Car auction yards and recovery compounds keep asking us for a ride-on electric car mover: one person drives up to a dead car, lifts one end by its tyres and takes it away, even with locked wheels. These customers run the machines themselves and pay for every repair. Their fitters want wearing parts they can buy anywhere and change with ordinary tools. I expect about 150 a year.

Cars weigh up to 2,500 kg, with at most 1,500 kg on the axle we lift. Tyres are 580 to 680 mm in diameter. The gap between them is never under 1,220 mm, and the width over them never above 1,750. Count on 145 mm under the car and up to 1,000 mm of bodywork beyond the axle. Get the tyres at least 120 mm off the floor, without the operator kneeling beside the car. The yards own swivelling dollies that can go under the other axle. The driver weighs up to 100 kg and stands on the machine. I want 5 km/h empty and 3.5 loaded, on wet concrete with falls up to 3%. Make it 24 V with 1.5 kW of traction, like the trucks they already service, and two hours' driving per charge. It must pass a 2.1 m gate, park in a 2.8 m bay and stay under 800 kg for their tail lifts. It will be assessed to ISO 3691-1.

Aim for a works cost under €9,000. We have machining, a foundry contact, sheet metal, coating, moulders for plastic and rubber, welding, and the usual hydraulics and truck-parts dealers, so pick whatever suits.

The designer's answer:

## What the car dictates

I measure x forward from the front wall of the body. The deck must slide under a car with 145 mm of clearance and pass between tyres 1,220 mm apart. I set its top at 130 mm and its width at 1,102 mm, which leaves 59 mm a side. The tyres stand about 1,200 mm ahead of the wall, so 1,000 mm of bodywork fits behind them.

The worst cases are 1,500 kg on the trays, the full 2,500 kg on the lift as an overload, a locked tyre against the gripping mechanism, and the driver at the rear edge of the platform.

## Lifting one axle, not the car

A platform for a whole car would be over 4 m long and could not park in 2.8 m. A deck under one axle fits. A turntable in the deck would let the car follow curves, but it would have to share 130 mm of height with the rollers and lift rods. The yards own dollies, so the deck is rigid.

Loose bars could trap the tyres cheaply, but the operator would kneel at each one. Two powered arms lie straight ahead under the car and swing out 90° in front of the tyres. They draw them onto trays whose floor is 26 mm high, with a bevelled edge. With an arm closed, the tyre is cradled between the arm and the tray's upper rear edge. The axle of a 580 mm tyre stands at x = 1,204 and that of a 680 mm one at 1,207. Before they sag, the tyres are 7 and 23 mm clear of the tray's floor.

Each arm has a 50 mm cylinder on a 100 mm crank. At 160 bar it pushes 1,963 mm² × 16 N/mm² = 31 kN. That gives 1.0 kN m straight ahead, where the crank's effective lever is only 32 mm, and 2.8 kN m closed. I estimate that a locked tyre asks up to 1.65 kN m. The arm first meets the tyre about 30° out, where the lever has grown to 82 mm and the arm gives 2.6 kN m. A 40 mm bore would give only 1.6 kN m there, which leaves no margin. The larger cylinder still clears the deck above it by 2 mm. At its best angle it gives 3.1 kN m. With the tyre about 300 mm out, 3.1 × 195 / 300 = 2.0 kN m bends the 45 mm spindle at its shoulder. That is 225 MPa, against a yield of about 335. The cylinder's 20 mm pins see 50 MPa in shear. A pilot-operated check valve locks each arm. A 55 mm sleeve turns on the arm, so the tyre rolls over it.

The arm's welded fork is 26 mm wide and will vary by more than the 0.1 mm of play I want. Peel-off shims under the thrust washers take up the difference. Special washers, bonded on, would have to come from us and be scraped off when worn. So I use a catalogue size, 62 × 90 × 2 mm, and hold each washer by two M3 screws, sunk 0.3 mm below its face.

## One cylinder, level deck

Two cylinders under the deck would need synchronising. I use one upright cylinder at the back. The battery box is the rear of the lift frame, guided by two upper links and two bell cranks. The cranks push rods in the outer beams, and the rods press the roller levers down as the box rises.

Cylinder and deck both travel 115 mm, so the cylinder carries the whole raised weight: (2,500 + 420) kg × 9.81 = 29 kN, or about 35 kN with friction. A 55 mm bore at 160 bar gives 38 kN, and dealers stock seals of that size. At 6 l/min it rises 42 mm/s.

With the deck down, 2,500 kg puts 11 kN on each lever. With arms of 170 and 49 mm, that is 39 kN in each rod, and I take 42 kN with the frame's own weight. A 34 mm rod between pins 1,280 mm apart buckles at 83 kN; a 28 mm one would buckle at 38 kN. Raised, the four bought rollers take 2,500 × 1,613 / 1,717 = 2,350 kg, or 590 kg each. All 420 kg of the frame on top would make it 693, against a rating of 700.

The outer beams are 125 × 50 × 5 channels, open below for the rods. The middle beam is a 140 × 50 × 4 box that carries the arm hoses. Ribs behind the front wall carry the beam webs on into the battery box.

## Keeping the drive tyre loaded

If the rollers stood under the car's axle, the drive tyre would gain nothing from the car. Raised, they stand 104 mm ahead of it, which adds 1,500 × 9.81 × 104 / 1,717 = 0.9 kN. I estimate 4.9 kN on that tyre with a driver aboard. The two rear castors are sprung, because rigid ones could lift the tyre over a hollow.

The 1.5 kW motor gives 4.8 N m at 3,000 rpm. Through 22:1 that is about 100 N m, or 800 N at the 250 mm wheel. A loaded truck of 3,280 kg needs about 640 N on the level at 2% rolling resistance. Starting on 3% takes 1.6 kN. The motor peaks at 2.6 kN, and a tyre with a friction of 0.4 grips 1.96 kN.

Turning the wheel on the spot takes about 0.7 × 4.9 kN × 25 mm = 86 N m. On handles 0.4 m apart that is over 200 N per hand, so I steer by wire. A 19 N m gear motor through 18 and 96 teeth gives 95 N m after losses. The traction motor stands still above the turning gearbox, so its cables never twist.

## A driver who can also walk

With the platform down the truck is 2,859 mm long, too much for the bay. Folded up, it brings the length to about 2,520 mm. A 1,000 N driver at the rear edge stands 380 mm behind the hinge, and the heels below it have a lever of 36 mm. They therefore press 10.6 kN into the tail, right under a welded shelf.

For ISO 3691-1 the truck brakes with the tiller upright or fully down. A flap on the tiller head senses a trapped operator, and a mat senses the driver. The stop button cuts battery power, and the arms open only with the deck down and the brake set.

## Plate, bar and few moulds

At 150 a year, castings would need patterns and still need machining. Nearly all the structure is laser-cut plate, bent where needed and welded: mostly S355 in the load path and S235 in panels. Critical bores are finished in line after welding, before side plates close off the tool. The drive mount is faced after welding, because the steering bearing needs a flat seat.

The battery lid and rear cover are vacuum-formed ASA, which needs one simple mould each. The tiller head, throttles and flap are sintered nylon and need none. Pins are hardened 42CrMo4 in standard wrapped bushes, so the bush wears and the fitter replaces it.

Drive, brake, castors, rollers, cylinders, power pack and controllers are bought. Two 12 V, 210 Ah lead-acid batteries weigh 120 kg. Lithium would save mass that the 800 kg limit doesn't require, at a higher price.

## Wires, hoses, assembly and service

Most of the electrics sit on an aluminium panel on the right, the hydraulics on the left. The battery leads flex between two guarded windows as the box rises. The tiller harness runs down the hollow steering shaft. Two hoses run through the middle beam to a manifold, and four short ones serve the arms.

A fitter who crossed two identical plugs could upset an interlock. So each plug must have its own pattern of blanked poles and enter only its own socket, and the valve coils need fixed leads. The plugs must also be labelled, and each function tried at final test. The model shows only where the leads end on the boards, not yet these plugs and sockets.

The chassis is welded and coated first. Column, drive unit, power pack, panel and lift cylinder follow. The lift frame, complete with rods, levers and arms, is lowered on and pinned. Then come tiller, platform, wiring, bleeding and levelling by the rods' threads.

For service the lid lifts off and the rear cover has four screws. With the batteries out, four bolts free the drive unit, which comes out below once the truck is hoisted.

## Check against the brief

- **Cars to 2,500 kg, 1,500 kg on the axle:** lift force met for the 1,500 kg lifted, 38 against 23 kN. For the overload it is 38 against 35 kN, too close while friction is a guess, so to be tested. Structure to be tested: I estimate 205 MPa at the worst weld toe, and 305 MPa over a 1.5 g bump. Fatigue there and at the spindle's 3 mm fillet has to be worked out first.
- **Locked wheels:** met by the sum, 31.4 kN × 82 mm = 2.6 kN m at first contact against up to 1.65. The 1.65 is my estimate, so it is to be tested on locked tyres.
- **Car dimensions:** met. Deck 130 high under 145 and 1,102 wide between 1,220, arms reaching 919 from the centre where tyres end at 875, 1,180 for 1,000 of bodywork.
- **Tyre lift of 120 mm:** met, at least 115 + 26 = 141 mm, the raised height of the trays' floor.
- **No kneeling to grip the tyres:** met, the arms are worked from the tiller. Dollies still have to be placed by hand.
- **Driver of 100 kg:** platform to be load tested.
- **Speed:** met on the level, 6.4 km/h empty by gearing and 4 loaded, where the controller limits it. Empty, it is met up a 3% fall too: 780 kg × 9.81 × 5% = 0.4 kN. Up a 3% fall, a loaded truck needs 1.6 kN, twice the motor's continuous 0.8 kN, so 3.5 km/h there is missed on a long climb and to be tested on a short one. Holding it takes 1.6 kN × 0.97 m/s = 1.6 kW at the wheel, too much for 1.5 kW at any gearing, and at 3,000 rpm and 22:1 it takes a motor of 1.5 kW × 1.6 / 0.8 = 3 kW. So I ask the buyer: how long are the falls, and may the motor be that large? Until I know, the model keeps the 1.5 kW motor.
- **Wet floor with 3% falls:** to be tested. Starting needs a friction of 1.6 / 4.9 = 0.33; if the tyre grips less, it needs another tread or more load.
- **24 V, 1.5 kW:** met.
- **Two hours:** 3.0 of 5.0 kWh before losses and pumping. These and the batteries' capacity at that discharge rate are to be worked out, then tested.
- **Gate and bay:** met, 1,850 mm wide for 2,100 and about 2,520 mm long folded for 2,800.
- **Under 800 kg:** I budgeted 590 kg and the pieces add up to nearer 680; to be weighed.
- **ISO 3691-1:** to be assessed.
- **Repairs:** partly met. Standard bushes, bearings and dealer-stocked drive parts serve this. The lift and arm cylinders are made to measure, but take seals that dealers stock. The driver's mat, the steering gear and pinion and the platform hinge's friction washers are made to order too. I must find stock ones, or ask the buyer whether spares from us will do. The arms' thrust washers are a catalogue size, screwed on over fitted shims. The fitter countersinks two holes in a new one and files a small bevel on its edge.
- **Works cost:** not costed, so €9,000 isn't shown until the parts list is priced. Welded plate, lead-acid batteries, bought drive parts and few moulds serve it.

The brief allows the first two of these weak spots; the others stay open. Curves need the dollies. Ramps above 4% are out. The lowered trays clear the floor by only 16 mm. Their gussets clear it by 18, and a ridge between two 3% falls rises 6% × 1,390 × 380 / 1,770 = 18 mm there. I ask the buyer whether the yards have such ridges; if so, the gussets must be shallower. The arms have no position sensors, so the operator must watch them. A car raised with an arm still open could roll off, so a switch on each arm must block the lift until both are closed. That need is missed. I still have to find each switch a place where no tyre can strike it, lead its wires from the moving deck to the valve board, and make a broken wire count as an open arm. The model below doesn't have these switches, and it can't be released without them.

design.py (build123d, millimetres) builds the pieces and their assembly, and ends with product, the parts list, where each made piece names the folder of its shop programs. Its other words: bodies: what moves as one, the first standing still; joins: how the copies of a body hold; joints: a tree, each at 0 in the pose drawn; flexible: thin and springy; stops: copies that meet at the end of a range; loops: pins that close a linkage; couples: gears, screws, belts and cables; followers: pushed along until they touch; rolls: how it runs on the floor; springs: their two ends; cables: drawn only; order: each copy with the way it comes from, and how far; show: about six seconds of the product at work; along: threaded on before the wire is fixed; carries: the load of its use; yearly: how many are made in a year; spec: the ratings, loads, sizes and flows of such a product; drives: what moves each axis; tools: tool points with their payload; unit: two parts of one bought reducer or screw; tolerances: datums, sizes and fits that matter, by piece. Part 1 of 5:

FILE: design.py
"""Ride-on electric car mover: a pallet-truck power unit with a wheel-lift deck.

x points forward to the nose, y to the left, z up; the origin is on the floor under the middle of the front wall.
Frame plates are drawn about that datum, the drive unit and the tiller each about its upright axis, loose pieces about their own axis.
"""

import functools
import math

from build123d import *


SIDES = (1, -1)  # left, right
FIT = 0.05  # running play, off the pin
PRESS = 0.02  # interference of a bearing or a hub
DOWEL_PRESS = 0.03
SLIP = 0.2  # play of a plate that is slid on and welded

STEER = 20  # tiller and drive wheel, to the left
ARM_ANGLE = 28  # each arm, outward from straight ahead
TILT = 80  # travel of the tiller
LIFT = 115

# Deck, wings and beams
DECK_TOP, DECK_T = 130, 8
DECK_UNDER = DECK_TOP - DECK_T
DECK_REAR, DECK_HALF, DECK_BOTTOM = 880, 551, 62
WING_HALF, WING_FRONT = 925, 980
DIMPLE_AT, DIMPLE_PITCH, DIMPLE_D, DIMPLE_DEPTH = (1162, 302), (65, 90), 10, 0.5  # four on each side of the deck, left by a drill's point
BAR_T, CAP_T = 6, 4
NOSE_X, NOSE_LENGTH, NOSE_SLOPE = 1550, 292, 12.5
NOSE_HALF, NOSE_TIP_HALF = 455, 405
TRAY_T, TRAY_FRONT, TRAY_CORNER = 10, 1225, 90
TRAY_FACE = [(989.5, 128), (1015, 56), (1100, 26), (TRAY_FRONT, 26)]
TRAY_LEAD, TRAY_LEAD_ANGLE = 6, 30  # bevel over which the tyre climbs the front edge
TRAY_GUSSET_Y = 820
SIDE_T, SIDE_END = 10, 1392
RIB_T, CROSS_X, CROSS_BOTTOM, LUG_WALL_X = 15, 1412, 48, 1345
BEAM_Y, BEAM_W, BEAM_H, BEAM_T = 254, 125, 50, 5
MID_BEAM_W, MID_BEAM_T = 140, 4
BEAM_BOTTOM = DECK_TOP - BEAM_H
BEAM_LIP = (14, 6)  # reach and thickness of the strip on each outer beam's root
BAR_WEB_Y = ((MID_BEAM_W - MID_BEAM_T) / 2, *[BEAM_Y + s * (BEAM_W - BEAM_T) / 2 for s in SIDES])  # in line with the beams' webs
MANIFOLD_X, MANIFOLD, MANIFOLD_PAD_T, PORT_PITCH, NIPPLE = 1100, (50, 124, 25), 12, 32, 14  # G1/4 ports
MANIFOLD_SCREWS = [(0, s * PORT_PITCH) for s in SIDES]
PORT_WINDOW_Y, PORT_WINDOW = 114, (72, 28)  # the port stubs of an arm's cylinder swing in it, and the hose nuts lie behind the plate
HOSE_WINDOW, HOSE_WINDOW_Z = (70, 34, 12), DECK_TOP - BEAM_H / 2  # into the middle beam: width, height, corner

# Swing arms
ARM_AT, ARM_Z, ARM_T = (1419, 499), 89, 20
LUG_R, LUG_T, FORK_GAP = 52, 20, 26
WASHER_D, WASHER_BORE, WASHER_T, WASHER_LEAD, ARM_BUSH, ARM_PLAY = 90, 62, 2, 0.5, 25, 0.1  # the thrust washers take the arm's tilt
WASHER_SCREWS, WASHER_SINK, WASHER_TAP = [(s * (WASHER_D + WASHER_BORE) / 4, 0) for s in SIDES], 0.3, 6  # M3, their heads below the wearing face
ARM_SHIM = (FORK_GAP - ARM_T - ARM_PLAY) / 2 - WASHER_T  # under each washer, peeled from 1.5 to set the play in the welded fork
ARM_CRANK, ARM_CRANK_ANGLE = 100, -67
ARM_ROOT, ARM_TONGUE, ARM_SHOULDER, ARM_REACH = 55, 92, 105, 420
SLEEVE_D, SLEEVE_BORE, SLEEVE_BUSH, SPINDLE_D, ARM_CAP_T, ARM_TAP = 55, 47, 40, 45, 8, 22
SPINDLE_COLLAR, SPINDLE_FILLET, SLEEVE_BUSH_IN = 54, 3, 4  # the bushes are set in, clear of the fillet
SLEEVE_L = ARM_REACH - ARM_CAP_T - ARM_SHOULDER - 1
RAM_AT = (1486, 40)
ARM_RAM = dict(bore=50, rod=25, tube=60, closed=368, stroke=131, pin=20, fork=40, neck=50, ports=(58, 58 + PORT_PITCH), port_reach=100)  # its ends stop the arm
KEEPER_T, KEEPER_GROOVE, KEEPER_COLLAR, KEEPER_SCREWS = 4, 14, 5, [(24, y) for y in (-8, 8)]  # plates that keep the cylinders' pins from below

# Lift linkage, in x and z: a bell crank and two links carry the frame, rods push the roller levers down
CRANK_AT = (-58, 155)
LINK_RUN = 170
LIFT_AT = (CRANK_AT[0] - LINK_RUN, CRANK_AT[1] + LIFT / 2)
LINK_FRONT = (-228, 600)
LINK_REAR = (LINK_FRONT[0] - LINK_RUN, LINK_FRONT[1] + LIFT / 2)
LINK_Y, LINK_T, LINK_SHIM, GUSSET_T = 171, 15, 1, 12
ROD_Y, ROD_D, ROD_L = 280, 34, 1025
CRANK_T, CRANK_THROW, CRANK_ANGLE = 20, 61, -128
HUB_D, HUB_L, CHEEK_T = 52, 62, 20
ROOT_RIB_T, ROOT_RIB_HOLE = 10, 32  # the cheeks' boring bar passes through the hole
ROOT_RIB_Y = (MID_BEAM_W / 2 - 2 * MID_BEAM_T, BAR_WEB_Y[2])  # behind the middle beam's corners and the side beams' inner webs
TIE_AT, TIE_D, TIE_WALL = (-150, 186), 50, 5
LEVER_AT, LEVER_RUN, LEVER_THROW, LEVER_ANGLE = (1195, 53), 170, 50, 102  # raised, the rollers stand 104 ahead of the car's axle, which so loads the drive wheel
LEVER_TUBE_D, LEVER_TUBE_BORE, LEVER_TUBE_L, LEVER_ARM_T, HUB_BUSH = 46, 32, 208, 15, 30
ROLLER_D, ROLLER_W, SHIM_T = 82, 70, 2
AXLE_AT = (LEVER_AT[0] + LEVER_RUN, ROLLER_D / 2)
ROLLER_OFF = CRANK_T / 2 + SHIM_T + ROLLER_W / 2
LEVER_ARM_OFF = CRANK_T / 2 + 2 * SHIM_T + ROLLER_W + LEVER_ARM_T / 2
RIB_OFF = LEVER_TUBE_L / 2 + 1 + RIB_T / 2
CHEEK_OFF = HUB_L / 2 + 1 + CHEEK_T / 2
LIFT_LUG_T = 15
LIFT_LUG_OFF = CRANK_T / 2 + 1 + LIFT_LUG_T / 2
CLEVIS_W, CLEVIS_H, CLEVIS_SLOT, CLEVIS_THROAT, CLEVIS_REACH, CLEVIS_CORNER = 44, 32, 21, 72, 104, 8.5
CLEVIS_WAIST, CLEVIS_WAIST_X, CLEVIS_WAIST_R, CLEVIS_FLARE = 18, 30, 35, 66  # at full stroke it clears the 5 mm fillets round lever tube and crank hub
CLEVIS_HOLLOW = (CLEVIS_WAIST_X, CLEVIS_WAIST / 2 + CLEVIS_WAIST_R, -CLEVIS_WAIST_R)
STUD_L, STUD_DEPTH, LOCK_NUT = 90, 40, 10
CYLINDER_BASE, CYLINDER_TOP = (-234, 372), (-234, 713)
LIFT_RAM = dict(bore=55, rod=30, tube=65, closed=CYLINDER_TOP[1] - CYLINDER_BASE[1], stroke=120, pin=25, fork=52, neck=40, ports=(62, 225), port_reach=45)  # the lowered frame rests on it

# Battery box and lid
WALL_T, BOX_HALF, BOX_TOP = 6, 400, 846
BOX_FLOOR, BOX_T, BOX_REAR = 260, 5, -190
BATTERY, BATTERY_AT = (178, 381, 345), (-98, 202)  # BCI group 921
BATTERY_TOP = BOX_FLOOR + BOX_T + BATTERY[2]
POST_AT, POST_COLLAR, POST_H = (-45, 130), 12, 26  # M8 battery terminals from its middle
POST_FUSE_REACH, POST_FUSE_T, POST_FUSE_H = 30, 3, 36  # MRBF terminal fuse on the positive post
BOX_WINDOW_AT, BOX_WINDOW = (-295, 660), (130, 240, 30)  # battery leads; raised, its sill stays under their way through the bulkhead
CLAMP_T, CLAMP_X, CLAMP_W, CLAMP_Z = 4, -60, 80, 655
CLAMP_SCREWS = [CLAMP_X + dx for dx in (-27, 9)]
STRAP_HOLES, STRAP_HOLE = [(BATTERY_AT[0] + POST_AT[0], z) for z in (675, 722)], 30
SLOT_AT, SLOT_SIZE = (-122, 715), (100, 28)
LID_FRONT, LID_REAR, LID_HALF, LID_BOTTOM, LID_TOP, LID_T = 10, -252, 419, 849, 882, 3
HUMP_TOP, HUMP_HALF, HUMP_FOOT = 925, 108, 208
POCKET_AT, POCKET_SIZE, POCKET_FLOOR = (-162, 303), (132, 128), 855
LID_SLOT_AT, LID_SLOT, LID_SLOT_H = (LID_FRONT + 3, 342, 859), (74, 20), 10  # in the front face, left and right
LID_PEG_X, LID_PEG, LID_REST = -206, (8, 30), (-70, -30)  # the lid lies loose over two pegs and on two ears of the tray
VENT_X, VENT_SIZE, VENT_PITCH, VENTS = -95, (70, 8), 18, 11  # behind the crest of the hump

# Chassis
SHELL_T, SHELL_HALF, SHELL_FRONT, SHELL_REAR, SHELL_BOTTOM = 5, 415, 19, -600, 62  # the front wall swings 10 mm forward as it rises
STRIP_Y, SHELL_CORNER, PANEL_REAR, SKIRT_TOP = 378, 200, -252, 315
ARCH_FRONT, ARCH_TOP = -286, 160
APRON_BOTTOM, APRON_HALF = 30, 205  # keeps a shoe from under the tail
STRIP_HOLE, SIDE_HOLE, STRIP_NOTCH = (397, 442), (-236, 550), (390, 6, 25)  # notch: y, width, height
CORNER_CAP_REAR, CORNER_CAP_H, CORNER_CAP_T = -50, 12, 2
GUARD_T, GUARD_LAP = 2, 14  # behind the slot
FINGER_GUARD, FINGER_GAP = (16, 5), 4  # flat bar beside each strip
KEY_AT = (-222, 822)
BULK_X, BULK_T, BULK_TOP = -266, 10, 750
BULK_BACK = BULK_X - BULK_T
TORSION_TUBE, TORSION_WALL, TORSION_TOP = (40, 80), 5, 340  # leads the ram's push to the lift lugs
TORSION_HALF, TORSION_FRONT = ROD_Y - LIFT_LUG_OFF - LIFT_LUG_T / 2, BULK_X + TORSION_TUBE[0]
BULK_RIB_Y, BULK_RIB_TOP = 140, 700
DECK_SWITCH_AT, DECK_SWITCH_OUT, BARREL_L, BARREL_HOLE, BARREL_GAP = (-345, 280), 14, 50, 12.5, 2  # M12 proximity switches
TOP_T, TOP_REAR = 10, -470
STAY_Z = (500, 740)
SHELF_Z, SHELF_T, SHELF_Y = 160, 10, 177
CASTOR_AT, CASTOR_D, CASTOR_TRAIL, CASTOR_PITCH, CASTOR_PLATE_T = (-415, 305), 125, 38, (105, 80), 4
# Each castor's wheel hangs on a sprung arm: 350 N on a level floor and 16 N more a millimetre, from 5 down to 12 up
CASTOR_PIVOT, CASTOR_PEG, CASTOR_SWING = (80, -85), (40, -82), (-2.4, 5.8)
CASTOR_SPRING_X, CASTOR_SEAT, CASTOR_CROWN = 42, -66, -18
COVER_T, COVER_FRONT, COVER_BOTTOM, COVER_TOP, COVER_SLOPE = 3, -243, 295, 866, 16
CONSOLE_T, CONSOLE_HALF, CONSOLE_SPAN = 5, 175, (30, 228)  # along the cover's slope
CONSOLE_SCREWS = [(-s, y) for s in (55, 195) for y in (-162, 162)]
STOP_AT, GAUGE_AT, SOCKET_AT = (-105, -100), (-105, 98), (-175, -98)
CONSOLE_WINDOW, WINDOW_CORNER, LID_NOTCH = (215, 145), 25, (15, 22)

# Platform
STEP_AT, STEP_Y, STEP_TOP, STEP_T = (-640, 188), 185, 215, 5
STEP_FRONT, STEP_REAR, STEP_HALF, STEP_REAR_HALF, STEP_CORNER = -625, -1020, 330, 215, 70
STEP_CHEEK_T, RIM_T, RIM_H, MAT_T = 10, 4, 18, 3
STEP_HEEL = (145, 159)  # short, so that it stands out little when folded
SWITCH_MAT_T, MAT_LEAD_AT, MAT_LEAD_Z, MAT_LEAD_HOLE, STEP_SWITCH_AT = 2, (-690, -130), 140, 16, (-90, 208)
FRICTION_T, STEP_SHOULDER, DISC_SPRING_H = 1, 30, 1.5  # friction hinge: 22 N m holds the platform's 19 N m at any angle
STEP_SHIM = 1.5  # peeled from 2.5 to fill what the two weldments leave
STEP_CHEEK_Y = STEP_Y + LINK_T / 2 + FRICTION_T + STEP_SHIM + STEP_CHEEK_T / 2

# Drive unit, about the steering axis
AXIS_X, DRIVE_X = -400, -408  # of the column and of the drive unit, whose gearbox passes 8 behind the torsion tube at full left lock
WHEEL_D, WHEEL_W, WHEEL_PCD = 250, 80, 70
GEARBOX_TOP, LAY_Y, SPUR_RATIO, BEVEL_RATIO = 300, -68, 4.23, 5.2
MODULE, RING_TEETH, PINION_TEETH, BACKLASH = 2.5, 96, 18, 0.15
RING_H, RING_FLOOR, RING_BORE, PINION_H, PINION_BORE = 28, 8, 160, 26, 16
PINION_KEY, PINION_KEYWAY = 5, PINION_BORE / 2 + 2.3  # DIN 6885
PINION_ANGLE, CENTRES = 60, MODULE * (RING_TEETH + PINION_TEETH) / 2
SLEW_BORE, SLEW_D, SLEW_H, SLEW_INNER_PCD, SLEW_OUTER_PCD, SLEW_HOLES = 90, 210, 25, 112, 187, 12
SLEW_Z = GEARBOX_TOP + RING_FLOOR
SPACER_D, SPACER_T, SPIGOT_H, SPACER_BORE = 134, 6, 6, 70
FACING, FACING_MARGIN, MOUNT_CLAMPS = 1, 1, [(92, y) for y in (-66, 66)]  # depth of the seats that are faced after welding, their room round what they seat, and holes that hold the plate meanwhile
BEARING_SEAT = SLEW_Z + SLEW_H + SPACER_T
MOUNT_Z, MOUNT_T, MOUNT_HALF = BEARING_SEAT - FACING, 20, 174  # the steering motor stands 17 clear of the flange and 9 of the gusset, beside their 6 mm fillets
MOUNT_TOP, MOUNT_SINK = MOUNT_Z + MOUNT_T, (15, 9)
MOTOR_SEAT = MOUNT_TOP - FACING
FLANGE_T, FLANGE_TOP, MOUNT_DOWEL, MOUNT_DOWELS = 12, 470, (10, 24), [(y, 414) for y in (-70, 70)]
MOUNT_FRONT = BULK_BACK - FLANGE_T - DRIVE_X
MOUNT_BOLTS = [(y, z) for y in (-110, 110) for z in (380, 448)]
MOTOR_D, MOTOR_L, MOTOR_FLANGE_D, MOTOR_FLANGE_T, MOTOR_PCD = 150, 210, 190, 12, 172
BRAKE_D, BRAKE_H, BRAKE_PCD = 128, 48, 112
ASSIST_D, ASSIST_L, ASSIST_PILOT, ASSIST_PCD = 62, 170, 36, 50
STOP_POST_X, STOP_POST_REAR, STOP_POST_W, MOUNT_SHOULDER = -128, -166, 80, 44

# Column and tiller, about the column's axis
COLUMN_D, COLUMN_SEAM, COLUMN_TOP, COLUMN_CAP_T = 90, 958, 1048, 3
COLUMN_FOOT = BULK_TOP + TOP_T
COLUMN_BORE, COLUMN_PCD, SHAFT_D, SHAFT_BORE = 45, 70, 25, 12
COLUMN_SEAT, COLUMN_TAP = (52 - PRESS, 15), 18  # seats of two 6205 bearings
KEY_W, KEY_H, KEY_L, KEY_DEPTH, KEYWAY = 8, 7, 32, 4, SHAFT_D / 2 + 3.3  # DIN 6885
SHAFT_FLANGE, SHAFT_SPIGOT, SHAFT_RELIEF, SHAFT_PITCH = (34, 5), 20, (22.6, 3), 1.5  # a lock nut draws head, bearings and spacer up to the flange
SHAFT_END, SHAFT_THREAD, COLUMN_SPACER = COLUMN_FOOT - 32, COLUMN_FOOT - 14, (26, 32)
TURN, TURN_STOP_R, TURN_DOWEL_DEPTH, TURN_GROOVE = 90, 35.5, 16, (10.5, 8)  # a dowel in the column runs in a groove under the head
TURN_ARC = TURN - math.degrees((TURN_GROOVE[0] - MOUNT_DOWEL[0]) / 2 / TURN_STOP_R)
TURN_SENSOR_SCREWS, TURN_SENSOR_EAR = [(0, s * 33) for s in SIDES], 4
HEAD_BOSS, NECK_POCKET, POCKET_CORNER, CAP_TAP = 32, 18, 12, 12
NECK_BOTTOM, NECK_HALF, NECK_T = 995, 35, 10
KEY_Z = 976
SHAFT_EASED = (COLUMN_FOOT + 20, COLUMN_SEAM - 20)  # between the bearing seats
CAP_SCREWS = [(28, y) for y in (-15, 15)]
TILT_AT, EAR_R, DISC_T = (-110, 1040), 41, 8
FOOT_FRONT, FOOT_REAR, FOOT_HALF, FOOT_T, FOOT_TOP, FOOT_TOP_T = -58, -120, 41, 5, 1120, 6
BACK_EDGE, BACK_T = (-29, 24), 4  # lower edge of the foot's back from the tilt axis
CAM_R, CAM_T, CAM_ON = 34, 6, (30, 60)  # the cam faces its switch between these angles of tilt, where the belly button stands further back than the folded platform
SWITCH_ANGLE, SWITCH_GAP, SWITCH_NOSE, SWITCH_EYE, SWITCH_TAIL, SWITCH_SCREWS = -13, 1.5, 20.5, 10, -22, [(0, 0), (0, -16)]  # 3 mm range
LIMIT_AT = (-156, 726)  # 1.5 mm from the right link as it comes up
STRUT_FOOT, STRUT_EYE, STRUT_SEAT = (-128, 1031.5), (-83, 1185), 7.97
HEAD_Z, HEAD_WALL = FOOT_TOP + FOOT_TOP_T, 2.5
HEAD_ROWS = [(HEAD_Z, -58, -120, 44), (1180, -61, -128, 45), (1240, -65, -140, 46), (1300, -70, -152, 46), (1345, -76, -157, 44), (1366, -81, -152, 41)]  # z, front, back, half width
EAR_ROWS, EAR_BACK = [(38, -69.5, 1173, 1280, 8), (116, -84, 1211, 1235, 6)], -110  # y, front, bottom, top, corner
SPLIT_AT, LEAN, SWEEP = (-96, 1233), 8, 15
BACK_SCREWS = [(s * y, z) for s in SIDES for y, z in ((54, -33), (28, 119))]
LOOP_D, LOOP_WALL, LOOP_BEND, LOOP_RISE, LOOP_START, LOOP_REACH, LOOP_TURN = 30, 1.5, 50, 75, 37, 191, 130
STEM_T, STEM_W, STEM_TIE_T, STEM_TIE_H, STEM_TIE_AT = 5, 34, 4, 60, (-2, 3)  # steel frame inside the head
THROTTLE_AT, THROTTLE_Y, THROTTLE_W, WING_REACH, THROTTLE_TURN = (-98, 1334), 48, 26, 44, 15
SQUARE, THROTTLE_TAP, WING_HUB = 8, 12, (15, 6)  # throttle shaft and the hubs that carry it
BELLY_X, BELLY_HALF, HEAD_ROOF = -131, 36, 3.5
BELLY_HINGE, BELLY_SWING, BELLY_KNUCKLE, BELLY_TAIL, BELLY_PIN = (-34, -21), 4, 22, (-29, -34), (4, 70)  # from the switch on top of the head
BELLY_TRAVEL, BELLY_STEM, BELLY_COLLAR, BELLY_SEAT, BELLY_SPRING = 3, 6, 2, 14, dict(wire=1.2, outer=14, active_coils=3, free_length=16)
HORN_AT, HORN_SIZE = (-68.7, 1284), (42, 56)
ROCKER_AT, EAR_SLANT = (-77.7, 82, 1224), 10.5
TILLER_BOARD, TILLER_BOARD_PITCH, BOARD_T = (56, 48), (48, 40), 1.6

# Electrics on the right, hydraulics on the left
PANEL_Y, PANEL_T, PANEL_END, PANEL_SPAN = -215, 5, -520, (200, 745)
PANEL_SCREWS = [(-242, z) for z in (230, 470, 715)]
PANEL_HOLE, PANEL_WINDOW = (-330, 500), (62, 98, 20)
LEAD_WINDOW_AT, LEAD_WINDOW = (-325, 630), (90, 180, 25)  # battery leads through the bulkhead
DRIVER_AT, DRIVER_SIZE, DRIVER_PITCH = (-410, 275), (165, 122, 60), (145, 102)
ASSIST_BOX_AT, ASSIST_BOX_SIZE, ASSIST_BOX_PITCH = (-445, 510), (130, 90, 40), (114, 74)
DRIVER_STUDS, ASSIST_BOX_STUDS = (-45, -15, 15, 45), (-33, -11, 11, 33)  # B+, B-, M1, M2
CONTACTOR_AT, CONTACTOR_PITCH = (-475, 400), 64
FUSE_AT, FUSE_PITCH, FUSE_STUDS = [(-365, 372), (-365, 432)], 90, 54  # traction, pump
MIDI_AT, MIDI_PITCH, MIDI_STUDS = [(-335, 402), (-470, 452), (-409, 402)], 58, 30  # charging, steering, control
BUSBAR_AT, BUSBAR_PITCH, BUSBAR_STUDS = (-375, 347), 124, [22 * k for k in range(-2, 3)]
PLUG_AT, PLUG_PITCH, PLUG_L = (-345, 625), 30, 90
HOOTER_AT = (-440, 700)
VALVE_BOARD_AT, VALVE_BOARD, VALVE_BOARD_PITCH, STANDOFF = (-448, 612), (132, 76), (122, 66), 10
VALVE_PLUGS = {  # where the leads plug into the valve board
    **{name: (13 * k - 52, 30) for k, name in enumerate(("raise", "close", "open", "lower", "pump", "hooter", "key"))},
    "stop": (42, 30),
    **{name: (x, -30) for name, x in (("gauge", -48), ("controller", -24), ("tiller", 8), ("supply", 37))},
    **{name: (58, 21 - 14 * k) for k, name in enumerate(("limit", "tiller switch", "deck switch", "platform switch"))},
    "rider": (-58, -18),
}
TILLER_PLUGS = {"harness": (-18, 0), "left rocker": (1, 17), "right rocker": (1, -17), "horn": (19, -11), "belly": (19, 10), "throttle": (7, 0)}
PACK_AT, PACK_PITCH, PACK_PORTS = (290, 460), (100, 64), (-40, 18, 50)  # lift, close, open; the bell crank is lowered in between
PACK_NIPPLE, G14, ELBOW = 22, (13.16, 1.337, 9), (40, 46)  # G1/4: diameter, pitch, length; elbow: reach, drop
HOSE_END = 36  # straight, from the nipple to the end of the ferrule
LOWER_VALVE_X, RAISE_VALVE_X = -88, -45  # on the side of the power pack

# Headed pins, each kept by a circlip: diameter, grip
PINS = {
    "Crank pin": (30, 2 * CHEEK_OFF + CHEEK_T),
    "Lever shaft": (30, 2 * RIB_OFF + RIB_T),
    "Lift pin": (25, 2 * LIFT_LUG_OFF + LIFT_LUG_T),
    "Clevis pin": (20, CLEVIS_W),
    "Roller axle": (20, 2 * LEVER_ARM_OFF + LEVER_ARM_T),
    "Link pin": (20, GUSSET_T + LINK_SHIM + LINK_T),
    "Arm pin": (30, FORK_GAP + 2 * LUG_T),
    "Tiller pin": (12, 2 * (FOOT_HALF + DISC_T)),
}
PIN_HEAD, PIN_COLLAR, PIN_END, PIN_PLAY = 4, 6, 3, 0.8
CIRCLIPS = {12: (1, 11.5, 3.3, 1.8), 20: (1.2, 19, 4, 2.6), 25: (1.2, 23.9, 4.4, 3), 30: (1.5, 28.6, 5, 3.5)}  # DIN 471: thickness, groove, lug, width
BUSH_OD = {12: 14, 20: 23, 25: 28, 30: 34, 45: 50}  # ISO 3547 wrapped bushes, in H7 seats
CLEAR = {3: 3.4, 4: 4.5, 5: 5.5, 6: 6.6, 8: 9, 10: 11, 12: 13.5}  # ISO 273 clearance holes
COUNTERSINK = {3: 7.5, 10: 22.6}  # ISO 10642 heads, M3 with room to sink it by WASHER_SINK
PITCH = {3: 0.5, 4: 0.7, 5: 0.8, 6: 1, 8: 1.25, 10: 1.5, 12: 1.75, 16: 2, 20: 2.5}
UP = (Align.CENTER, Align.CENTER, Align.MIN)
DOWN = (Align.CENTER, Align.CENTER, Align.MAX)


def polar(centre, radius, angle):
    return (centre[0] + radius * math.cos(math.radians(angle)), centre[1] + radius * math.sin(math.radians(angle)))


def heading(a, b):
    return math.degrees(math.atan2(b[1] - a[1], b[0] - a[0]))


def circle_of(pcd, count, start=0, centre=(0, 0)):
    return [polar(centre, pcd / 2, start + 360 * k / count) for k in range(count)]


def corners_of(pitch, centre=(0, 0)):
    return [(centre[0] + i * pitch[0] / 2, centre[1] + j * pitch[1] / 2) for i in (-1, 1) for j in (-1, 1)]


ROD_REAR = polar(CRANK_AT, CRANK_THROW, CRANK_ANGLE)
ROD_FRONT = polar(LEVER_AT, LEVER_THROW, LEVER_ANGLE)
ARM_CRANK_AT = polar(ARM_AT, ARM_CRANK, ARM_ANGLE + ARM_CRANK_ANGLE)
SWITCH_AT = polar(TILT_AT, CAM_R + SWITCH_GAP + SWITCH_NOSE, SWITCH_ANGLE)
PINION_AT = polar((0, 0), CENTRES, PINION_ANGLE)
DIMPLES = [(x, s * y, DECK_TOP) for s in SIDES for x, y in corners_of(DIMPLE_PITCH, DIMPLE_AT)]

# Frames that place pieces
AXIS = Pos(AXIS_X, 0, 0)
STEERED = AXIS * Rot(0, 0, STEER)
DRIVE = Pos(DRIVE_X, 0, 0)
SLEWED = DRIVE * Rot(0, 0, STEER)
SLOPE = Pos(COVER_FRONT, 0, COVER_TOP) * Rot(0, -COVER_SLOPE, 0)  # top face of the rear cover
SPLIT = Pos(SPLIT_AT[0], 0, SPLIT_AT[1]) * Rot(0, -LEAN, 0)  # seam of the tiller head
ON_SEAM = SPLIT.inverse()  # the two halves of the head are drawn about their seam
HORN = Pos(HORN_AT[0], 0, HORN_AT[1]) * Rot(0, 85, 0)
ROCKERS = [Pos(ROCKER_AT[0], s * ROCKER_AT[1], ROCKER_AT[2]) * Rot(0, 0, s * EAR_SLANT) * Rot(0, 90, 0) * Rot(0, 0, s * -50) for s in SIDES]
LOOPS = [SPLIT * Pos(12, 0, 0) * Rot(0, 0, s * (90 + SWEEP)) for s in SIDES]  # x runs out along each handle loop


def across(point, y, way=1):
    """At (x, z) and y, with the piece's z pointing to the left (way 1) or right."""
    return Pos(point[0], y, point[1]) * Rot(-90 * way, 0, 0)


def along(x, point, way=1):
    """At x and (y, z), with the piece's z pointing forward (way 1) or back."""
    return Pos(x, *point) * Rot(0, 90 * way, 0)


def on_panel(point, height=0):
    return across(point, PANEL_Y - PANEL_T - height, -1)


def outline(*corners):
    """A face through corners (x, y); a third number rounds that corner."""
    spots, edges, ends = [Vector(*c[:2]) for c in corners], [], []
    for k, corner in enumerate(corners):
        here, radius = spots[k], corner[2] if len(corner) > 2 else 0
        back, on = (spots[k - 1] - here).normalized(), (spots[(k + 1) % len(spots)] - here).normalized()
        half = math.acos(max(-1, min(1, back.dot(on)))) / 2
        ends.append((here + back * radius / math.tan(half), here + on * radius / math.tan(half)))
        if radius:
            edges.append(Edge.make_three_point_arc(ends[k][0], here + (back + on).normalized() * radius * (1 / math.sin(half) - 1), ends[k][1]))
    edges += [Edge.make_line(ends[k - 1][1], ends[k][0]) for k in range(len(ends)) if (ends[k - 1][1] - ends[k][0]).length > 1e-6]
    face = Face(Wire.combine(edges)[0])
    return face if face.normal_at().Z > 0 else -face


def touching(a, b):
    """The angle at which a band that runs anticlockwise from circle a to circle b touches them."""
    return heading(a, b) - 90 + math.degrees(math.asin((a[2] - b[2]) / math.dist(a[:2], b[:2])))


def lobes(*circles):
    """A face inside a band laid anticlockwise round circles (x, y, radius); a negative radius is a hollow, 0 a corner."""
    ways, edges = [touching(a, b) for a, b in zip(circles, circles[1:] + circles[:1])], []
    for k, (a, b) in enumerate(zip(circles, circles[1:] + circles[:1])):
        turn = (ways[k] - ways[k - 1]) % 360 - 360 * (a[2] < 0)
        if a[2]:
            edges.append(Edge.make_three_point_arc(*(polar(a, a[2], ways[k - 1] + turn * f) for f in (0, 0.5, 1))))
        edges.append(Edge.make_line(polar(a, a[2], ways[k]), polar(b, b[2], ways[k])))
    return Face(Wire(edges))


def beside(path, distance):
    """The path moved to its left by that distance."""
    ways = [heading(a, b) for a, b in zip(path, path[1:])]
    turns = [(a, (b - a + 180) % 360 - 180) for a, b in zip(ways[:1] + ways, ways + ways[-1:])]
    return [polar(p, distance / math.cos(math.radians(turn / 2)), way + turn / 2 + 90) for p, (way, turn) in zip(path, turns)]


def bent(path, thickness, *radii):
    """Section of a bent sheet that lies to the left of the path, with the inner radius of each bend."""
    near, far = list(path), beside(path, thickness)
    for k, radius in enumerate(radii, 1):
        left = (heading(path[k], path[k + 1]) - heading(path[k - 1], path[k])) % 360 < 180
        near[k], far[k] = (*near[k], radius + thickness * left), (*far[k], radius + thickness * (not left))
    return outline(*near, *far[::-1])


def gear(teeth):
    """Involute outline, 20 degrees, with a tooth on +x."""
    pitch = MODULE * teeth / 2
    base, tip, root = pitch * math.cos(math.radians(20)), pitch + MODULE, pitch - 1.25 * MODULE
    involute = lambda r: math.tan(math.acos(base / r)) - math.acos(base / r)
    half = lambda r: math.degrees((math.pi * MODULE - BACKLASH) / 4 / pitch + involute(pitch) - involute(max(r, base)))
    low, edges = root + 0.3 * MODULE, []
    flank = [(r, half(r)) for r in (low, max(low, base) + 0.3, pitch, (pitch + tip) / 2, tip)]
    toe = min(half(low) + math.degrees(0.12 * MODULE / root), 0.95 * 180 / teeth)
    for k in range(teeth):
        at = lambda r, a: polar((0, 0), r, 360 * k / teeth + a)
        for s in SIDES:
            edges += [Edge.make_three_point_arc(*(at(r, s * a) for r, a in flank[i : i + 3])) for i in (0, 2)]
            edges.append(Edge.make_line(at(low, s * half(low)), at(root, s * toe)))
        edges += [Edge.make_line(at(tip, -half(tip)), at(tip, half(tip))), Edge.make_line(at(root, toe), at(root, 360 / teeth - toe))]
    face = Face(Wire.combine(edges)[0])
    return face if face.normal_at().Z > 0 else -face


def holes(points, diameter):
    """Round holes in the sketch that is being drawn."""
    with Locations(*points):
        Circle(diameter / 2, mode=Mode.SUBTRACT)


def window(x0, x1, y0, y1, radius=0):
    """A window or notch in the sketch that is being drawn."""
    add(outline((x0, y0, radius), (x1, y0, radius), (x1, y1, radius), (x0, y1, radius)), mode=Mode.SUBTRACT)


def tapped(places, size, depth):
    """Blind threads in the piece that is being built, each down the -z of its place, drilled three pitches deeper."""
    with Locations(*places):
        Cylinder(size / 2, depth, align=DOWN, mode=Mode.SUBTRACT)
        Cylinder((size - PITCH[size]) / 2, depth + 3 * PITCH[size], align=DOWN, mode=Mode.SUBTRACT)


def countersunk(places, size):
    """Through holes for ISO 10642 screws in the piece that is being built."""
    with Locations(*places):
        CounterSinkHole(CLEAR[size] / 2, COUNTERSINK[size] / 2, 30, 90)


def tube_section(outer, inner, length, seat=0, depth=0, edge=0.5):
    """Half section of a turned tube with broken edges and, if asked, a seat at each end."""
    r, mouth = outer / 2, (seat or inner) / 2
    end = [(mouth, edge), (mouth + edge, 0), (r - edge, 0), (r, edge)]
    bore = [(inner / 2, depth), (mouth, depth)] if seat else []
    return outline(*bore, *end, *[(x, length - z) for x, z in (bore + end)[::-1]])


# ---------------------------------------------------------------- lift frame: deck


def make_deck_plate():
    lug_x, lug_y = ARM_AT[0] + LUG_R, ARM_AT[1] + LUG_R
    half = [(DECK_REAR, WING_HALF, 4), (WING_FRONT, WING_HALF, 4), (WING_FRONT, DECK_HALF), (lug_x, lug_y, LUG_R), (lug_x, NOSE_HALF, 4), (2000, NOSE_HALF)]
    nose = Plane(Pos(NOSE_X, 0, DECK_TOP) * Rot(0, NOSE_SLOPE, 0))
    with BuildPart() as deck:
        with BuildSketch(Plane.XZ):
            add(bent([polar((NOSE_X, DECK_TOP), NOSE_LENGTH, -NOSE_SLOPE), (NOSE_X, DECK_TOP), (DECK_REAR, DECK_TOP)], DECK_T, 12))
        extrude(amount=WING_HALF + 1, both=True)
        with BuildSketch():
            add(outline(*half, *[(c[0], -c[1], *c[2:]) for c in half[::-1]]))
            holes([(ARM_AT[0], s * ARM_AT[1]) for s in SIDES], PINS["Arm pin"][0] + PIN_COLLAR + 1)
        extrude(amount=DECK_TOP + 1, mode=Mode.INTERSECT)
        with BuildSketch(nose):  # the nose narrows to its tip
            Rectangle(NOSE_LENGTH + 20, 2 * NOSE_HALF + 20, align=(Align.MIN, Align.CENTER))
            add(outline((-1, -NOSE_HALF - 20), (8, -NOSE_HALF - 1), (14, -NOSE_HALF), (NOSE_LENGTH - 0.5, -NOSE_TIP_HALF, 20), (NOSE_LENGTH - 0.5, NOSE_TIP_HALF, 20), (14, NOSE_HALF), (8, NOSE_HALF + 1), (-1, NOSE_HALF + 20)), mode=Mode.SUBTRACT)
        extrude(amount=20, both=True, mode=Mode.SUBTRACT)
        with Locations(*DIMPLES):
            Cylinder(DIMPLE_D / 2, DIMPLE_DEPTH, align=DOWN, mode=Mode.SUBTRACT)
            with Locations((0, 0, -DIMPLE_DEPTH)):
                Cone(0, DIMPLE_D / 2, 0.3 * DIMPLE_D, align=DOWN, mode=Mode.SUBTRACT)
    return deck.part


def make_wing_bar():
    """Channel under the deck's rear edge, from wing tip to wing tip."""
    with BuildPart() as bar:
        with BuildSketch(Plane.XZ):
            add(bent([(DECK_REAR, DECK_UNDER), (DECK_REAR, DECK_BOTTOM), (WING_FRONT, DECK_BOTTOM), (WING_FRONT, DECK_UNDER)], BAR_T, 8, 8))
        extrude(amount=WING_HALF - CAP_T, both=True)
        with Locations(*[(x, y, DECK_BOTTOM) for x in (DECK_REAR, WING_FRONT) for y in (-ROD_Y, 0, ROD_Y)]):  # ways for the rods and hoses
            Box(40, 58, 100, align=UP, mode=Mode.SUBTRACT)
    return bar.part


def make_bar_web():
    """Carries a beam's web on through the wing bar."""
    rear, front, floor, cope = DECK_REAR + BAR_T, WING_FRONT - BAR_T, DECK_BOTTOM + BAR_T, 8
    with BuildPart() as web:
        with BuildSketch(Plane.XZ):
            add(outline((rear, DECK_UNDER), (rear, floor + cope), (rear + cope, floor), (front - cope, floor), (front, floor + cope), (front, DECK_UNDER)))
        extrude(amount=BAR_T / 2, both=True)
    return web.part


def make_wing_cap():
    with BuildPart() as cap:
        with BuildSketch(Plane.XZ):
            add(outline((DECK_REAR, DECK_UNDER), (DECK_REAR, DECK_BOTTOM, 8 + BAR_T), (WING_FRONT, DECK_BOTTOM, 8 + BAR_T), (WING_FRONT, DECK_UNDER)))
        extrude(amount=CAP_T / 2, both=True)
    return cap.part


@functools.cache
def make_left_tray():
    with BuildPart() as tray:
        with BuildSketch(Plane.XZ.offset(-DECK_HALF)):
            add(bent(TRAY_FACE[::-1], TRAY_T, 12, 12))
        extrude(amount=DECK_HALF - WING_HALF)
        with BuildSketch():
            add(outline((900, 0), (TRAY_FRONT, 0), (TRAY_FRONT, WING_HALF - TRAY_CORNER, 40), (TRAY_FRONT - TRAY_CORNER, WING_HALF, 40), (900, WING_HALF)))
        extrude(amount=DECK_TOP, mode=Mode.INTERSECT)
        with BuildSketch(Plane.XZ):
            lip = (TRAY_FRONT, TRAY_FACE[-1][1] - TRAY_LEAD)
            add(outline(lip, (TRAY_FRONT, DECK_BOTTOM), polar(lip, 4 * TRAY_LEAD, 180 - TRAY_LEAD_ANGLE)))
        extrude(amount=-WING_HALF, mode=Mode.SUBTRACT)
    return tray.part


def make_right_tray():
    return mirror(make_left_tray(), Plane.XZ)


def make_tray_gusset():
    floor, knee, back, top = beside(TRAY_FACE[::-1], TRAY_T)
    between = lambda a, b, z: (a[0] + (b[0] - a[0]) * (z - a[1]) / (b[1] - a[1]), z)
    with BuildPart() as gusset:
        with BuildSketch(Plane.XZ):
            add(outline((DECK_REAR + 20, DECK_BOTTOM), (DECK_REAR + 20, 50), (WING_FRONT, 18, 20), (1070, 18), between(knee, back, 24), back, between(back, top, DECK_BOTTOM)))
        extrude(amount=SIDE_T / 2, both=True)
    return gusset.part


def make_deck_side():
    floor, knee, back, top = beside(TRAY_FACE[::-1], TRAY_T)
    with BuildPart() as side:
        with BuildSketch(Plane.XZ):
            add(outline((WING_FRONT, DECK_UNDER), (WING_FRONT, DECK_BOTTOM), back, knee, floor, (TRAY_FRONT, DECK_BOTTOM, 4), (SIDE_END, DECK_BOTTOM), (SIDE_END, DECK_UNDER)))
            window(ARM_AT[0] - LUG_R + 7, SIDE_END + 20, ARM_Z - FORK_GAP / 2, ARM_Z + FORK_GAP / 2, 6)  # the arm swings into this notch
        extrude(amount=SIDE_T / 2, both=True)
    return side.part


def make_deck_rib():
    with BuildPart() as rib:
        with BuildSketch(Plane.XZ):
            add(lobes((WING_FRONT, DECK_UNDER, 0), (WING_FRONT, DECK_BOTTOM, 0), (*LEVER_AT, 32), (CROSS_X, DECK_BOTTOM, 0), (CROSS_X, DECK_UNDER, 0)))
            holes([LEVER_AT], PINS["Lever shaft"][0])
        extrude(amount=RIB_T / 2, both=True)
    return rib.part


def make_cross_plate():
    """Ties the forks of the two arms together, in line with their pins."""
    end, low = ROD_Y + RIB_OFF + RIB_T / 2, DECK_UNDER - PINS["Arm pin"][1]
    half = [(ROD_Y - RIB_OFF, CROSS_BOTTOM), (ROD_Y, low), (end, low), (end, DECK_UNDER)]
    with BuildPart() as plate:
        with BuildSketch(Plane.YZ.offset(CROSS_X)):
            add(outline(*half, *[(-y, z) for y, z in half[::-1]]))
            with Locations(*[(s * PORT_WINDOW_Y, ARM_Z) for s in SIDES]):
                SlotOverall(*PORT_WINDOW, mode=Mode.SUBTRACT)
        extrude(amount=RIB_T)
    return plate.part


def make_lug_wall():
    """Back of an arm's fork, from the outer rib to the deck's side."""
    with BuildPart() as wall:
        with BuildSketch(Plane.YZ):
            Rectangle(DECK_HALF - SIDE_T - ROD_Y - RIB_OFF - RIB_T / 2, PINS["Arm pin"][1], align=(Align.MAX, Align.CENTER))
        extrude(amount=RIB_T)
    return wall.part


def make_manifold_pad():
    with BuildPart() as pad:
        with BuildSketch():
            RectangleRounded(MANIFOLD[0] - 10, 3 * PORT_PITCH, 6)
            holes(MANIFOLD_SCREWS, 6)
        extrude(amount=MANIFOLD_PAD_T)
    return pad.part


def make_nose_rib():
    knee = NOSE_X - DECK_T * math.tan(math.radians(NOSE_SLOPE / 2))
    tip = polar((knee, DECK_UNDER), 220, -NOSE_SLOPE)
    with BuildPart() as rib:
        with BuildSketch(Plane.XZ):
            add(outline((CROSS_X + RIB_T, DECK_UNDER), (CROSS_X + RIB_T, DECK_BOTTOM), (tip[0], DECK_BOTTOM), tip, (knee, DECK_UNDER, 12)))
        extrude(amount=SIDE_T / 2, both=True)
    return rib.part


def make_arm_lug():
    """About the arm's pivot; the straight side lies outboard, and the foot bears on the outer rib and the end of the cross plate."""
    rear, step, toe, rib = LUG_WALL_X + RIB_T - ARM_AT[0], SIDE_END - ARM_AT[0], CROSS_X + RIB_T - ARM_AT[0], ROD_Y + RIB_OFF + RIB_T / 2 - ARM_AT[1]
    with BuildPart() as lug:
        with BuildSketch():
            add(outline((rear, rib), (toe, rib), (toe, -LUG_R, 6), (LUG_R, -LUG_R, 36), (LUG_R, LUG_R, LUG_R), (step, LUG_R), (step, LUG_R - SIDE_T), (rear, LUG_R - SIDE_T)))
            holes([(0, 0)], PINS["Arm pin"][0])
        extrude(amount=LUG_T / 2, both=True)
    return lug.part


def make_ram_lug():
    rear, rib = CROSS_X + RIB_T - RAM_AT[0], SIDE_T / 2 - RAM_AT[1]
    with BuildPart() as lug:
        with BuildSketch():
            add(lobes((rear, 32, 0), (rear, rib, 0), (30, rib, 0), (0, 0, 25)))
            holes([(0, 0)], BUSH_OD[ARM_RAM["pin"]])
        extrude(amount=ARM_T / 2, both=True)
    return lug.part


def make_side_beam():
    with BuildPart() as beam:
        with BuildSketch(Plane.YZ):
            add(bent([(BEAM_W / 2, BEAM_BOTTOM), (BEAM_W / 2, DECK_TOP), (-BEAM_W / 2, DECK_TOP), (-BEAM_W / 2, BEAM_BOTTOM)], BEAM_T, 8, 8))
        extrude(amount=DECK_REAR)
    return beam.part


def make_beam_lip():
    with BuildPart() as lip:
        with BuildSketch():
            Rectangle(BEAM_LIP[0], BEAM_W - 2 * BEAM_T, align=(Align.MIN, Align.CENTER))
        extrude(amount=BEAM_LIP[1])
    return lip.part


def make_middle_beam():
    with BuildPart() as beam:
        with BuildSketch(Plane.YZ):
            RectangleRounded(MID_BEAM_W, BEAM_H, 2 * MID_BEAM_T)
            RectangleRounded(MID_BEAM_W - 2 * MID_BEAM_T, BEAM_H - 2 * MID_BEAM_T, MID_BEAM_T, mode=Mode.SUBTRACT)
        extrude(amount=DECK_REAR)
    return beam.part


# ---------------------------------------------------------------- lift frame: battery box


def make_front_wall():
    notch = DECK_TOP - BEAM_T
    half = [(ROD_Y - 30, BEAM_BOTTOM), (ROD_Y - 30, notch, 4), (ROD_Y + 30, notch, 4), (ROD_Y + 30, BEAM_BOTTOM), (342, BEAM_BOTTOM), (342, 60, 4), (374, 60, 4), (374, BEAM_BOTTOM), (BOX_HALF, BEAM_BOTTOM, 4), (BOX_HALF, BOX_TOP)]
    with BuildPart() as wall:
        with BuildSketch(Plane.YZ):
            add(outline(*half, *[(-c[0], *c[1:]) for c in half[::-1]]))
            with Locations((0, HOSE_WINDOW_Z)):
                RectangleRounded(*HOSE_WINDOW, mode=Mode.SUBTRACT)
        extrude(amount=-WALL_T)
    return wall.part


def make_finger_guard():
    """Stands on the front wall and shuts the slot behind the shell's strip; the gap beside it stays the same over the whole lift."""
    with BuildPart() as guard:
        with BuildSketch(Plane.XY.offset(SHELL_BOTTOM)):
            Rectangle(*FINGER_GUARD)
        extrude(amount=BOX_TOP - SHELL_BOTTOM)
    return guard.part


def make_battery_tray():
    """Its sides are closed, since they rise behind the shell; the lid rests on their ears."""
    top = LID_TOP - LID_T
    with BuildPart() as tray:
        with BuildSketch(Plane.YZ.offset(BOX_REAR)):
            add(bent([(-BOX_HALF, top), (-BOX_HALF, BOX_FLOOR), (BOX_HALF, BOX_FLOOR), (BOX_HALF, top)], BOX_T, 5, 5))
        extrude(amount=-BOX_REAR - WALL_T)
        with BuildSketch(Plane.XZ):
            for ear, end in zip(LID_REST, (BOX_REAR, 0)):
                add(outline((end, BOX_TOP), (ear, BOX_TOP, 3), (ear, LID_TOP), (end, LID_TOP)))
        extrude(amount=BOX_HALF, both=True, mode=Mode.SUBTRACT)
        with Locations(*[(BATTERY_AT[0], s * 110, BOX_FLOOR) for s in SIDES]):  # drains
            Hole(6, 20)
    return tray.part


def make_box_back():
    with BuildPart() as back:
        with BuildSketch(Plane.YZ.offset(BOX_REAR)):
            add(outline((-BOX_HALF, BOX_FLOOR, 10), (BOX_HALF, BOX_FLOOR, 10), (BOX_HALF, BOX_TOP), (-BOX_HALF, BOX_TOP)))
            window(-(CRANK_T + SLIP) / 2, (CRANK_T + SLIP) / 2, CYLINDER_TOP[1] - 25, BOX_TOP)
            for s in SIDES:  # ways to the drive unit's bolts
                window(s * 85, s * 135, 355, 475, 24)
            with Locations(*[(s * BOX_WINDOW_AT[0], BOX_WINDOW_AT[1]) for s in SIDES]):
                RectangleRounded(*BOX_WINDOW, mode=Mode.SUBTRACT)
            for s in SIDES:  # air for the batteries
                window(s * 165, s * 365, 315, 400, 30)
                window(s * 70, s * 195, 680, 805, 30)
            holes([*corners_of(PACK_PITCH, PACK_AT), *PANEL_SCREWS[1:2]], 24)  # ways for a hexagon key
        extrude(amount=-WALL_T)
    return back.part


def make_lift_web():
    """Takes the ram's push into both walls of the battery box, and parts the batteries."""
    low, step = BATTERY_TOP - 30, CYLINDER_TOP[1] - 25
    with BuildPart() as web:
        with BuildSketch(Plane.XZ):
            add(lobes((BOX_REAR, step, 0), (BOX_REAR, low, 0), (-WALL_T, low, 0), (-WALL_T, 720, 0), (BOX_REAR + 15, 800, 0), (BOX_REAR - 20, 800, 0), (*CYLINDER_TOP, 26)))
            holes([CYLINDER_TOP], BUSH_OD[LIFT_RAM["pin"]])
            holes(STRAP_HOLES, STRAP_HOLE)
            window(BOX_REAR + 25, -WALL_T - 25, low + 20, CLAMP_Z - 20, 15)
            holes([(x, CLAMP_Z) for dx in CLAMP_SCREWS for x in (dx, 2 * CLAMP_X - dx)], 8)
        extrude(amount=CRANK_T / 2, both=True)
    return web.part


def box_bracket(thickness, hole):
    """Reaches from the foot of the front wall over the crank tie to the back of the battery box."""
    back, toe = BOX_REAR - WALL_T, 20
    with BuildPart() as bracket:
        with BuildSketch(Plane.XZ):
            add(lobes((-WALL_T, BEAM_BOTTOM, 0), (-WALL_T, BOX_FLOOR, 0), (back, BOX_FLOOR, 0), (back, BOX_FLOOR - 30, 0), (*TIE_AT, -TIE_D / 2 - 8), (*CRANK_AT, 33), (-toe, BEAM_BOTTOM + toe, toe)))
            holes([CRANK_AT], hole)
            window(-92, -26, 192, 240, 20)
        extrude(amount=thickness / 2, both=True)
    return bracket.part

def make_crank_cheek():
    return box_bracket(CHEEK_T, PINS["Crank pin"][0])


def make_root_rib():
    """Backs a beam's web behind the front wall, and leads its moment into the floor and back of the battery box."""
    return box_bracket(ROOT_RIB_T, ROOT_RIB_HOLE)


def make_link_lug():
    x, z = BOX_REAR - WALL_T, LINK_FRONT[1]
    with BuildPart() as lug:
        with BuildSketch(Plane.XZ):
            add(lobes((x, z - 40, 0), (x, z + 40, 0), (*LINK_FRONT, 22)))
            holes([LINK_FRONT], PINS["Link pin"][0])
        extrude(amount=GUSSET_T / 2, both=True)
    return lug.part


def make_lid_bracket():
    with BuildPart() as bracket:
        with BuildSketch():
            add(outline((BOX_REAR, -30), (BOX_REAR, 30), (BOX_REAR - 36, 30, 8), (BOX_REAR - 36, -30, 8)))
            holes([(LID_PEG_X, 0)], LID_PEG[0] - DOWEL_PRESS)
        extrude(amount=POCKET_FLOOR - LID_T - BOX_TOP)
    return bracket.part


def make_deck_flag():
    """Faces the deck switch only in the lowest 7 mm of the lift."""
    back, tip, z = BOX_REAR - WALL_T, BULK_X + DECK_SWITCH_OUT + BARREL_GAP, DECK_SWITCH_AT[1]
    with BuildPart() as flag:
        with BuildSketch(Plane.XZ):
            add(outline((tip, z - 8), (back, z - 14), (back, z + 14), (tip, z + 8)))
        extrude(amount=LINK_T / 2, both=True)
    return flag.part


def make_battery_clamp():
    """Angle on the lift web that holds a battery down."""
    with BuildPart() as clamp:
        with BuildSketch(Plane.YZ):
            add(bent([(0, CLAMP_Z - BATTERY_TOP + 20), (0, 0), (36, 0)], CLAMP_T, 4))
        extrude(amount=CLAMP_W / 2, both=True)
        with BuildSketch(Plane.XZ):  # slots, to press it down on the battery
            with Locations(*[(x - CLAMP_X, CLAMP_Z - BATTERY_TOP) for x in CLAMP_SCREWS]):
                SlotOverall(CLEAR[8] + 10, CLEAR[8], rotation=90)
        extrude(amount=-CLAMP_T, mode=Mode.SUBTRACT)
    return clamp.part


def lid_body(inset, depth=0):
    """The lid's skin, moved in by inset and carried depth below its rim."""
    draft, top, peak = math.tan(math.radians(5)), LID_TOP - inset, HUMP_TOP - inset
    low = LID_BOTTOM - depth
    lean = lambda z: inset + draft * (z - LID_BOTTOM)
    crest = beside([(LID_HALF + 20, LID_TOP), (HUMP_FOOT, LID_TOP), (HUMP_HALF, HUMP_TOP), (0, HUMP_TOP)], inset)
    half = [(LID_HALF + 20, low), crest[0], (*crest[1], 40 + inset), (*crest[2], 60 - inset)]
    ridge = beside([(LID_FRONT + 20, HUMP_TOP), (-45, HUMP_TOP), (-215, LID_TOP + 3), (LID_REAR + 8, LID_TOP + 3), (LID_REAR - 12, LID_TOP - 20)], inset)
    with BuildPart() as body:
        for z in (low, peak + 5):
            with BuildSketch(Plane.XY.offset(z)):
                with Locations(((LID_FRONT + LID_REAR) / 2, 0)):
                    RectangleRounded(LID_FRONT - LID_REAR - 2 * lean(z), 2 * LID_HALF - 2 * lean(z), 22 - lean(z))
        loft(ruled=True)
        with BuildSketch(Plane.YZ):  # the hump, seen from the front
            add(outline(*half, *[(-c[0], *c[1:]) for c in half[::-1]]))
        extrude(amount=300, both=True, mode=Mode.INTERSECT)
        fillet([e for e in body.edges() if e.bounding_box().min.Z > top - 1 and e.bounding_box().size.X < 100], 9 - inset)
        with BuildSketch(Plane.XZ):  # it falls away to the rear
            add(outline((ridge[1][0] + 40, peak + 40), (ridge[1][0] + 40, peak + 10), ridge[1], (*ridge[2], 30 + inset), (*ridge[3], 9 - inset), ridge[4], (ridge[4][0], peak + 40)))
        extrude(amount=HUMP_FOOT + 40, both=True, mode=Mode.SUBTRACT)
        for s in SIDES:
            for z, shrink in ((LID_TOP + 1, 0), (POCKET_FLOOR - inset, 0.2 * (LID_TOP - POCKET_FLOOR + inset))):
                with BuildSketch(Plane.XY.offset(z)):
                    with Locations((POCKET_AT[0], s * POCKET_AT[1])):
                        RectangleRounded(*(size + 2 * (inset - shrink) for size in POCKET_SIZE), 30 + inset - shrink)
            loft(ruled=True, mode=Mode.SUBTRACT)
        flat = lambda z: [e for e in body.edges() if abs(e.center().Z - z) < 0.01 and abs(e.center().X - POCKET_AT[0]) < 75 and abs(abs(e.center().Y) - POCKET_AT[1]) < 75]
        fillet(flat(top), 8 - inset)
        fillet(flat(POCKET_FLOOR - inset), 4 + inset)
    return body.part


def make_battery_lid():
    """It lifts off for charging, and a finger under its rim bears no more than its weight."""
    with BuildPart() as lid:
        add(lid_body(0))
        add(lid_body(LID_T, 5), mode=Mode.SUBTRACT)
        with Locations(*[(LID_PEG_X, s * POCKET_AT[1], POCKET_FLOOR) for s in SIDES]):
            Hole(LID_PEG[0] / 2 + 1.5, LID_T + 1)
        with BuildSketch(Plane.XY.offset(LID_TOP)):  # hydrogen leaves at the highest place
            with Locations((VENT_X, 0)), GridLocations(0, VENT_PITCH, 1, VENTS):
                SlotOverall(*VENT_SIZE)
        extrude(amount=HUMP_TOP - LID_TOP, mode=Mode.SUBTRACT)
        with BuildSketch(Plane.XY.offset(LID_SLOT_AT[2])):
            with Locations(*[(LID_SLOT_AT[0], s * LID_SLOT_AT[1]) for s in SIDES]):
                SlotOverall(*LID_SLOT, rotation=90)
        extrude(amount=LID_SLOT_H, mode=Mode.SUBTRACT)
    return lid.part


# ---------------------------------------------------------------- lift linkage


def make_bell_crank():
    with BuildPart() as crank:
        with BuildSketch(Plane.XZ):
            add(lobes((*CRANK_AT, 38), (*LIFT_AT, 30), (*ROD_REAR, 20)))
            holes([CRANK_AT], HUB_D + SLIP)
            holes([LIFT_AT], BUSH_OD[25])
            holes([ROD_REAR], BUSH_OD[20])
        extrude(amount=CRANK_T / 2, both=True)
    return crank.part


def make_crank_hub():
    with BuildPart() as hub:
        with BuildSketch(Plane.XZ):
            add(tube_section(HUB_D, BUSH_OD[30], HUB_L))
        revolve(axis=Axis.Z)
    return hub.part


def make_crank_tie():
    with BuildPart() as tie:
        Cylinder(TIE_D / 2, 2 * ROD_Y - CRANK_T)
        Hole(TIE_D / 2 - TIE_WALL)
        with Locations(Pos(0, TIE_D / 2, 0) * Rot(-90, 0, 0)):  # vent for welding
            Hole(2, TIE_WALL + 1)
    return tie.part


def make_upper_link():
    with BuildPart() as link:
        with BuildSketch(Plane.XZ):
            add(lobes((*LINK_FRONT, 23), (*LINK_REAR, 23)))
            holes([LINK_FRONT, LINK_REAR], BUSH_OD[20])
        extrude(amount=LINK_T / 2, both=True)
    return link.part


def make_push_rod():
    with BuildPart() as rod:
        Cylinder(ROD_D / 2, ROD_L)
        tapped([Pos(0, 0, ROD_L / 2), Pos(0, 0, -ROD_L / 2) * Rot(180, 0, 0)], 20, STUD_DEPTH)
    return rod.part


def make_clevis():
    """Its pin lies along y through the origin, its thread runs toward +x. Both edges are waisted, so that it fits either way up."""
    r = CLEVIS_H / 2
    edge = [(CLEVIS_REACH, r, 0), (CLEVIS_FLARE, r, 0), CLEVIS_HOLLOW]
    with BuildPart() as clevis:
        with BuildSketch(Plane.XZ):
            add(lobes((0, 0, r), *[(x, -z, radius) for x, z, radius in edge[::-1]], *edge))
            holes([(0, 0)], PINS["Clevis pin"][0])
        extrude(amount=CLEVIS_W / 2, both=True)
        with BuildSketch():
            add(outline((-30, -CLEVIS_SLOT / 2), (CLEVIS_THROAT, -CLEVIS_SLOT / 2, CLEVIS_CORNER), (CLEVIS_THROAT, CLEVIS_SLOT / 2, CLEVIS_CORNER), (-30, CLEVIS_SLOT / 2)))
        extrude(amount=CLEVIS_H, both=True, mode=Mode.SUBTRACT)
        with Locations(along(CLEVIS_REACH, (0, 0))):
            Hole(10, CLEVIS_REACH - CLEVIS_THROAT + 10)
    return clevis.part


def make_lever_tube():
    with BuildPart() as tube:
        with BuildSketch(Plane.XZ):
            add(tube_section(LEVER_TUBE_D, LEVER_TUBE_BORE, LEVER_TUBE_L, BUSH_OD[30], HUB_BUSH))
        revolve(axis=Axis.Z)
    return tube.part


def make_lever_crank():
    """Middle plate of a roller lever: the rod pushes at its top."""
    with BuildPart() as crank:
        with BuildSketch(Plane.XZ):
            add(lobes((*LEVER_AT, 32), (*AXLE_AT, 24), (LEVER_AT[0] + 72, 132, -45), (*ROD_FRONT, 17.5)))
            holes([LEVER_AT], LEVER_TUBE_D + SLIP)
            holes([ROD_FRONT], BUSH_OD[20])
            holes([AXLE_AT], PINS["Roller axle"][0])
        extrude(amount=CRANK_T / 2, both=True)
    return crank.part


def make_lever_arm():
    with BuildPart() as arm:
        with BuildSketch(Plane.XZ):
            add(lobes((*LEVER_AT, 32), (*AXLE_AT, 24)))
            holes([LEVER_AT], LEVER_TUBE_D + SLIP)
            holes([AXLE_AT], PINS["Roller axle"][0])
        extrude(amount=LEVER_ARM_T / 2, both=True)
    return arm.part


def pin_sizes(name):
    """Diameter, start and width of the circlip groove, its diameter, and the length under the head."""
    d, grip = PINS[name]
    thickness, groove = CIRCLIPS[d][:2]
    return d - (0.02 if name == "Roller axle" else FIT), grip + PIN_PLAY, thickness + 0.1, groove, grip + thickness + PIN_END + PIN_PLAY
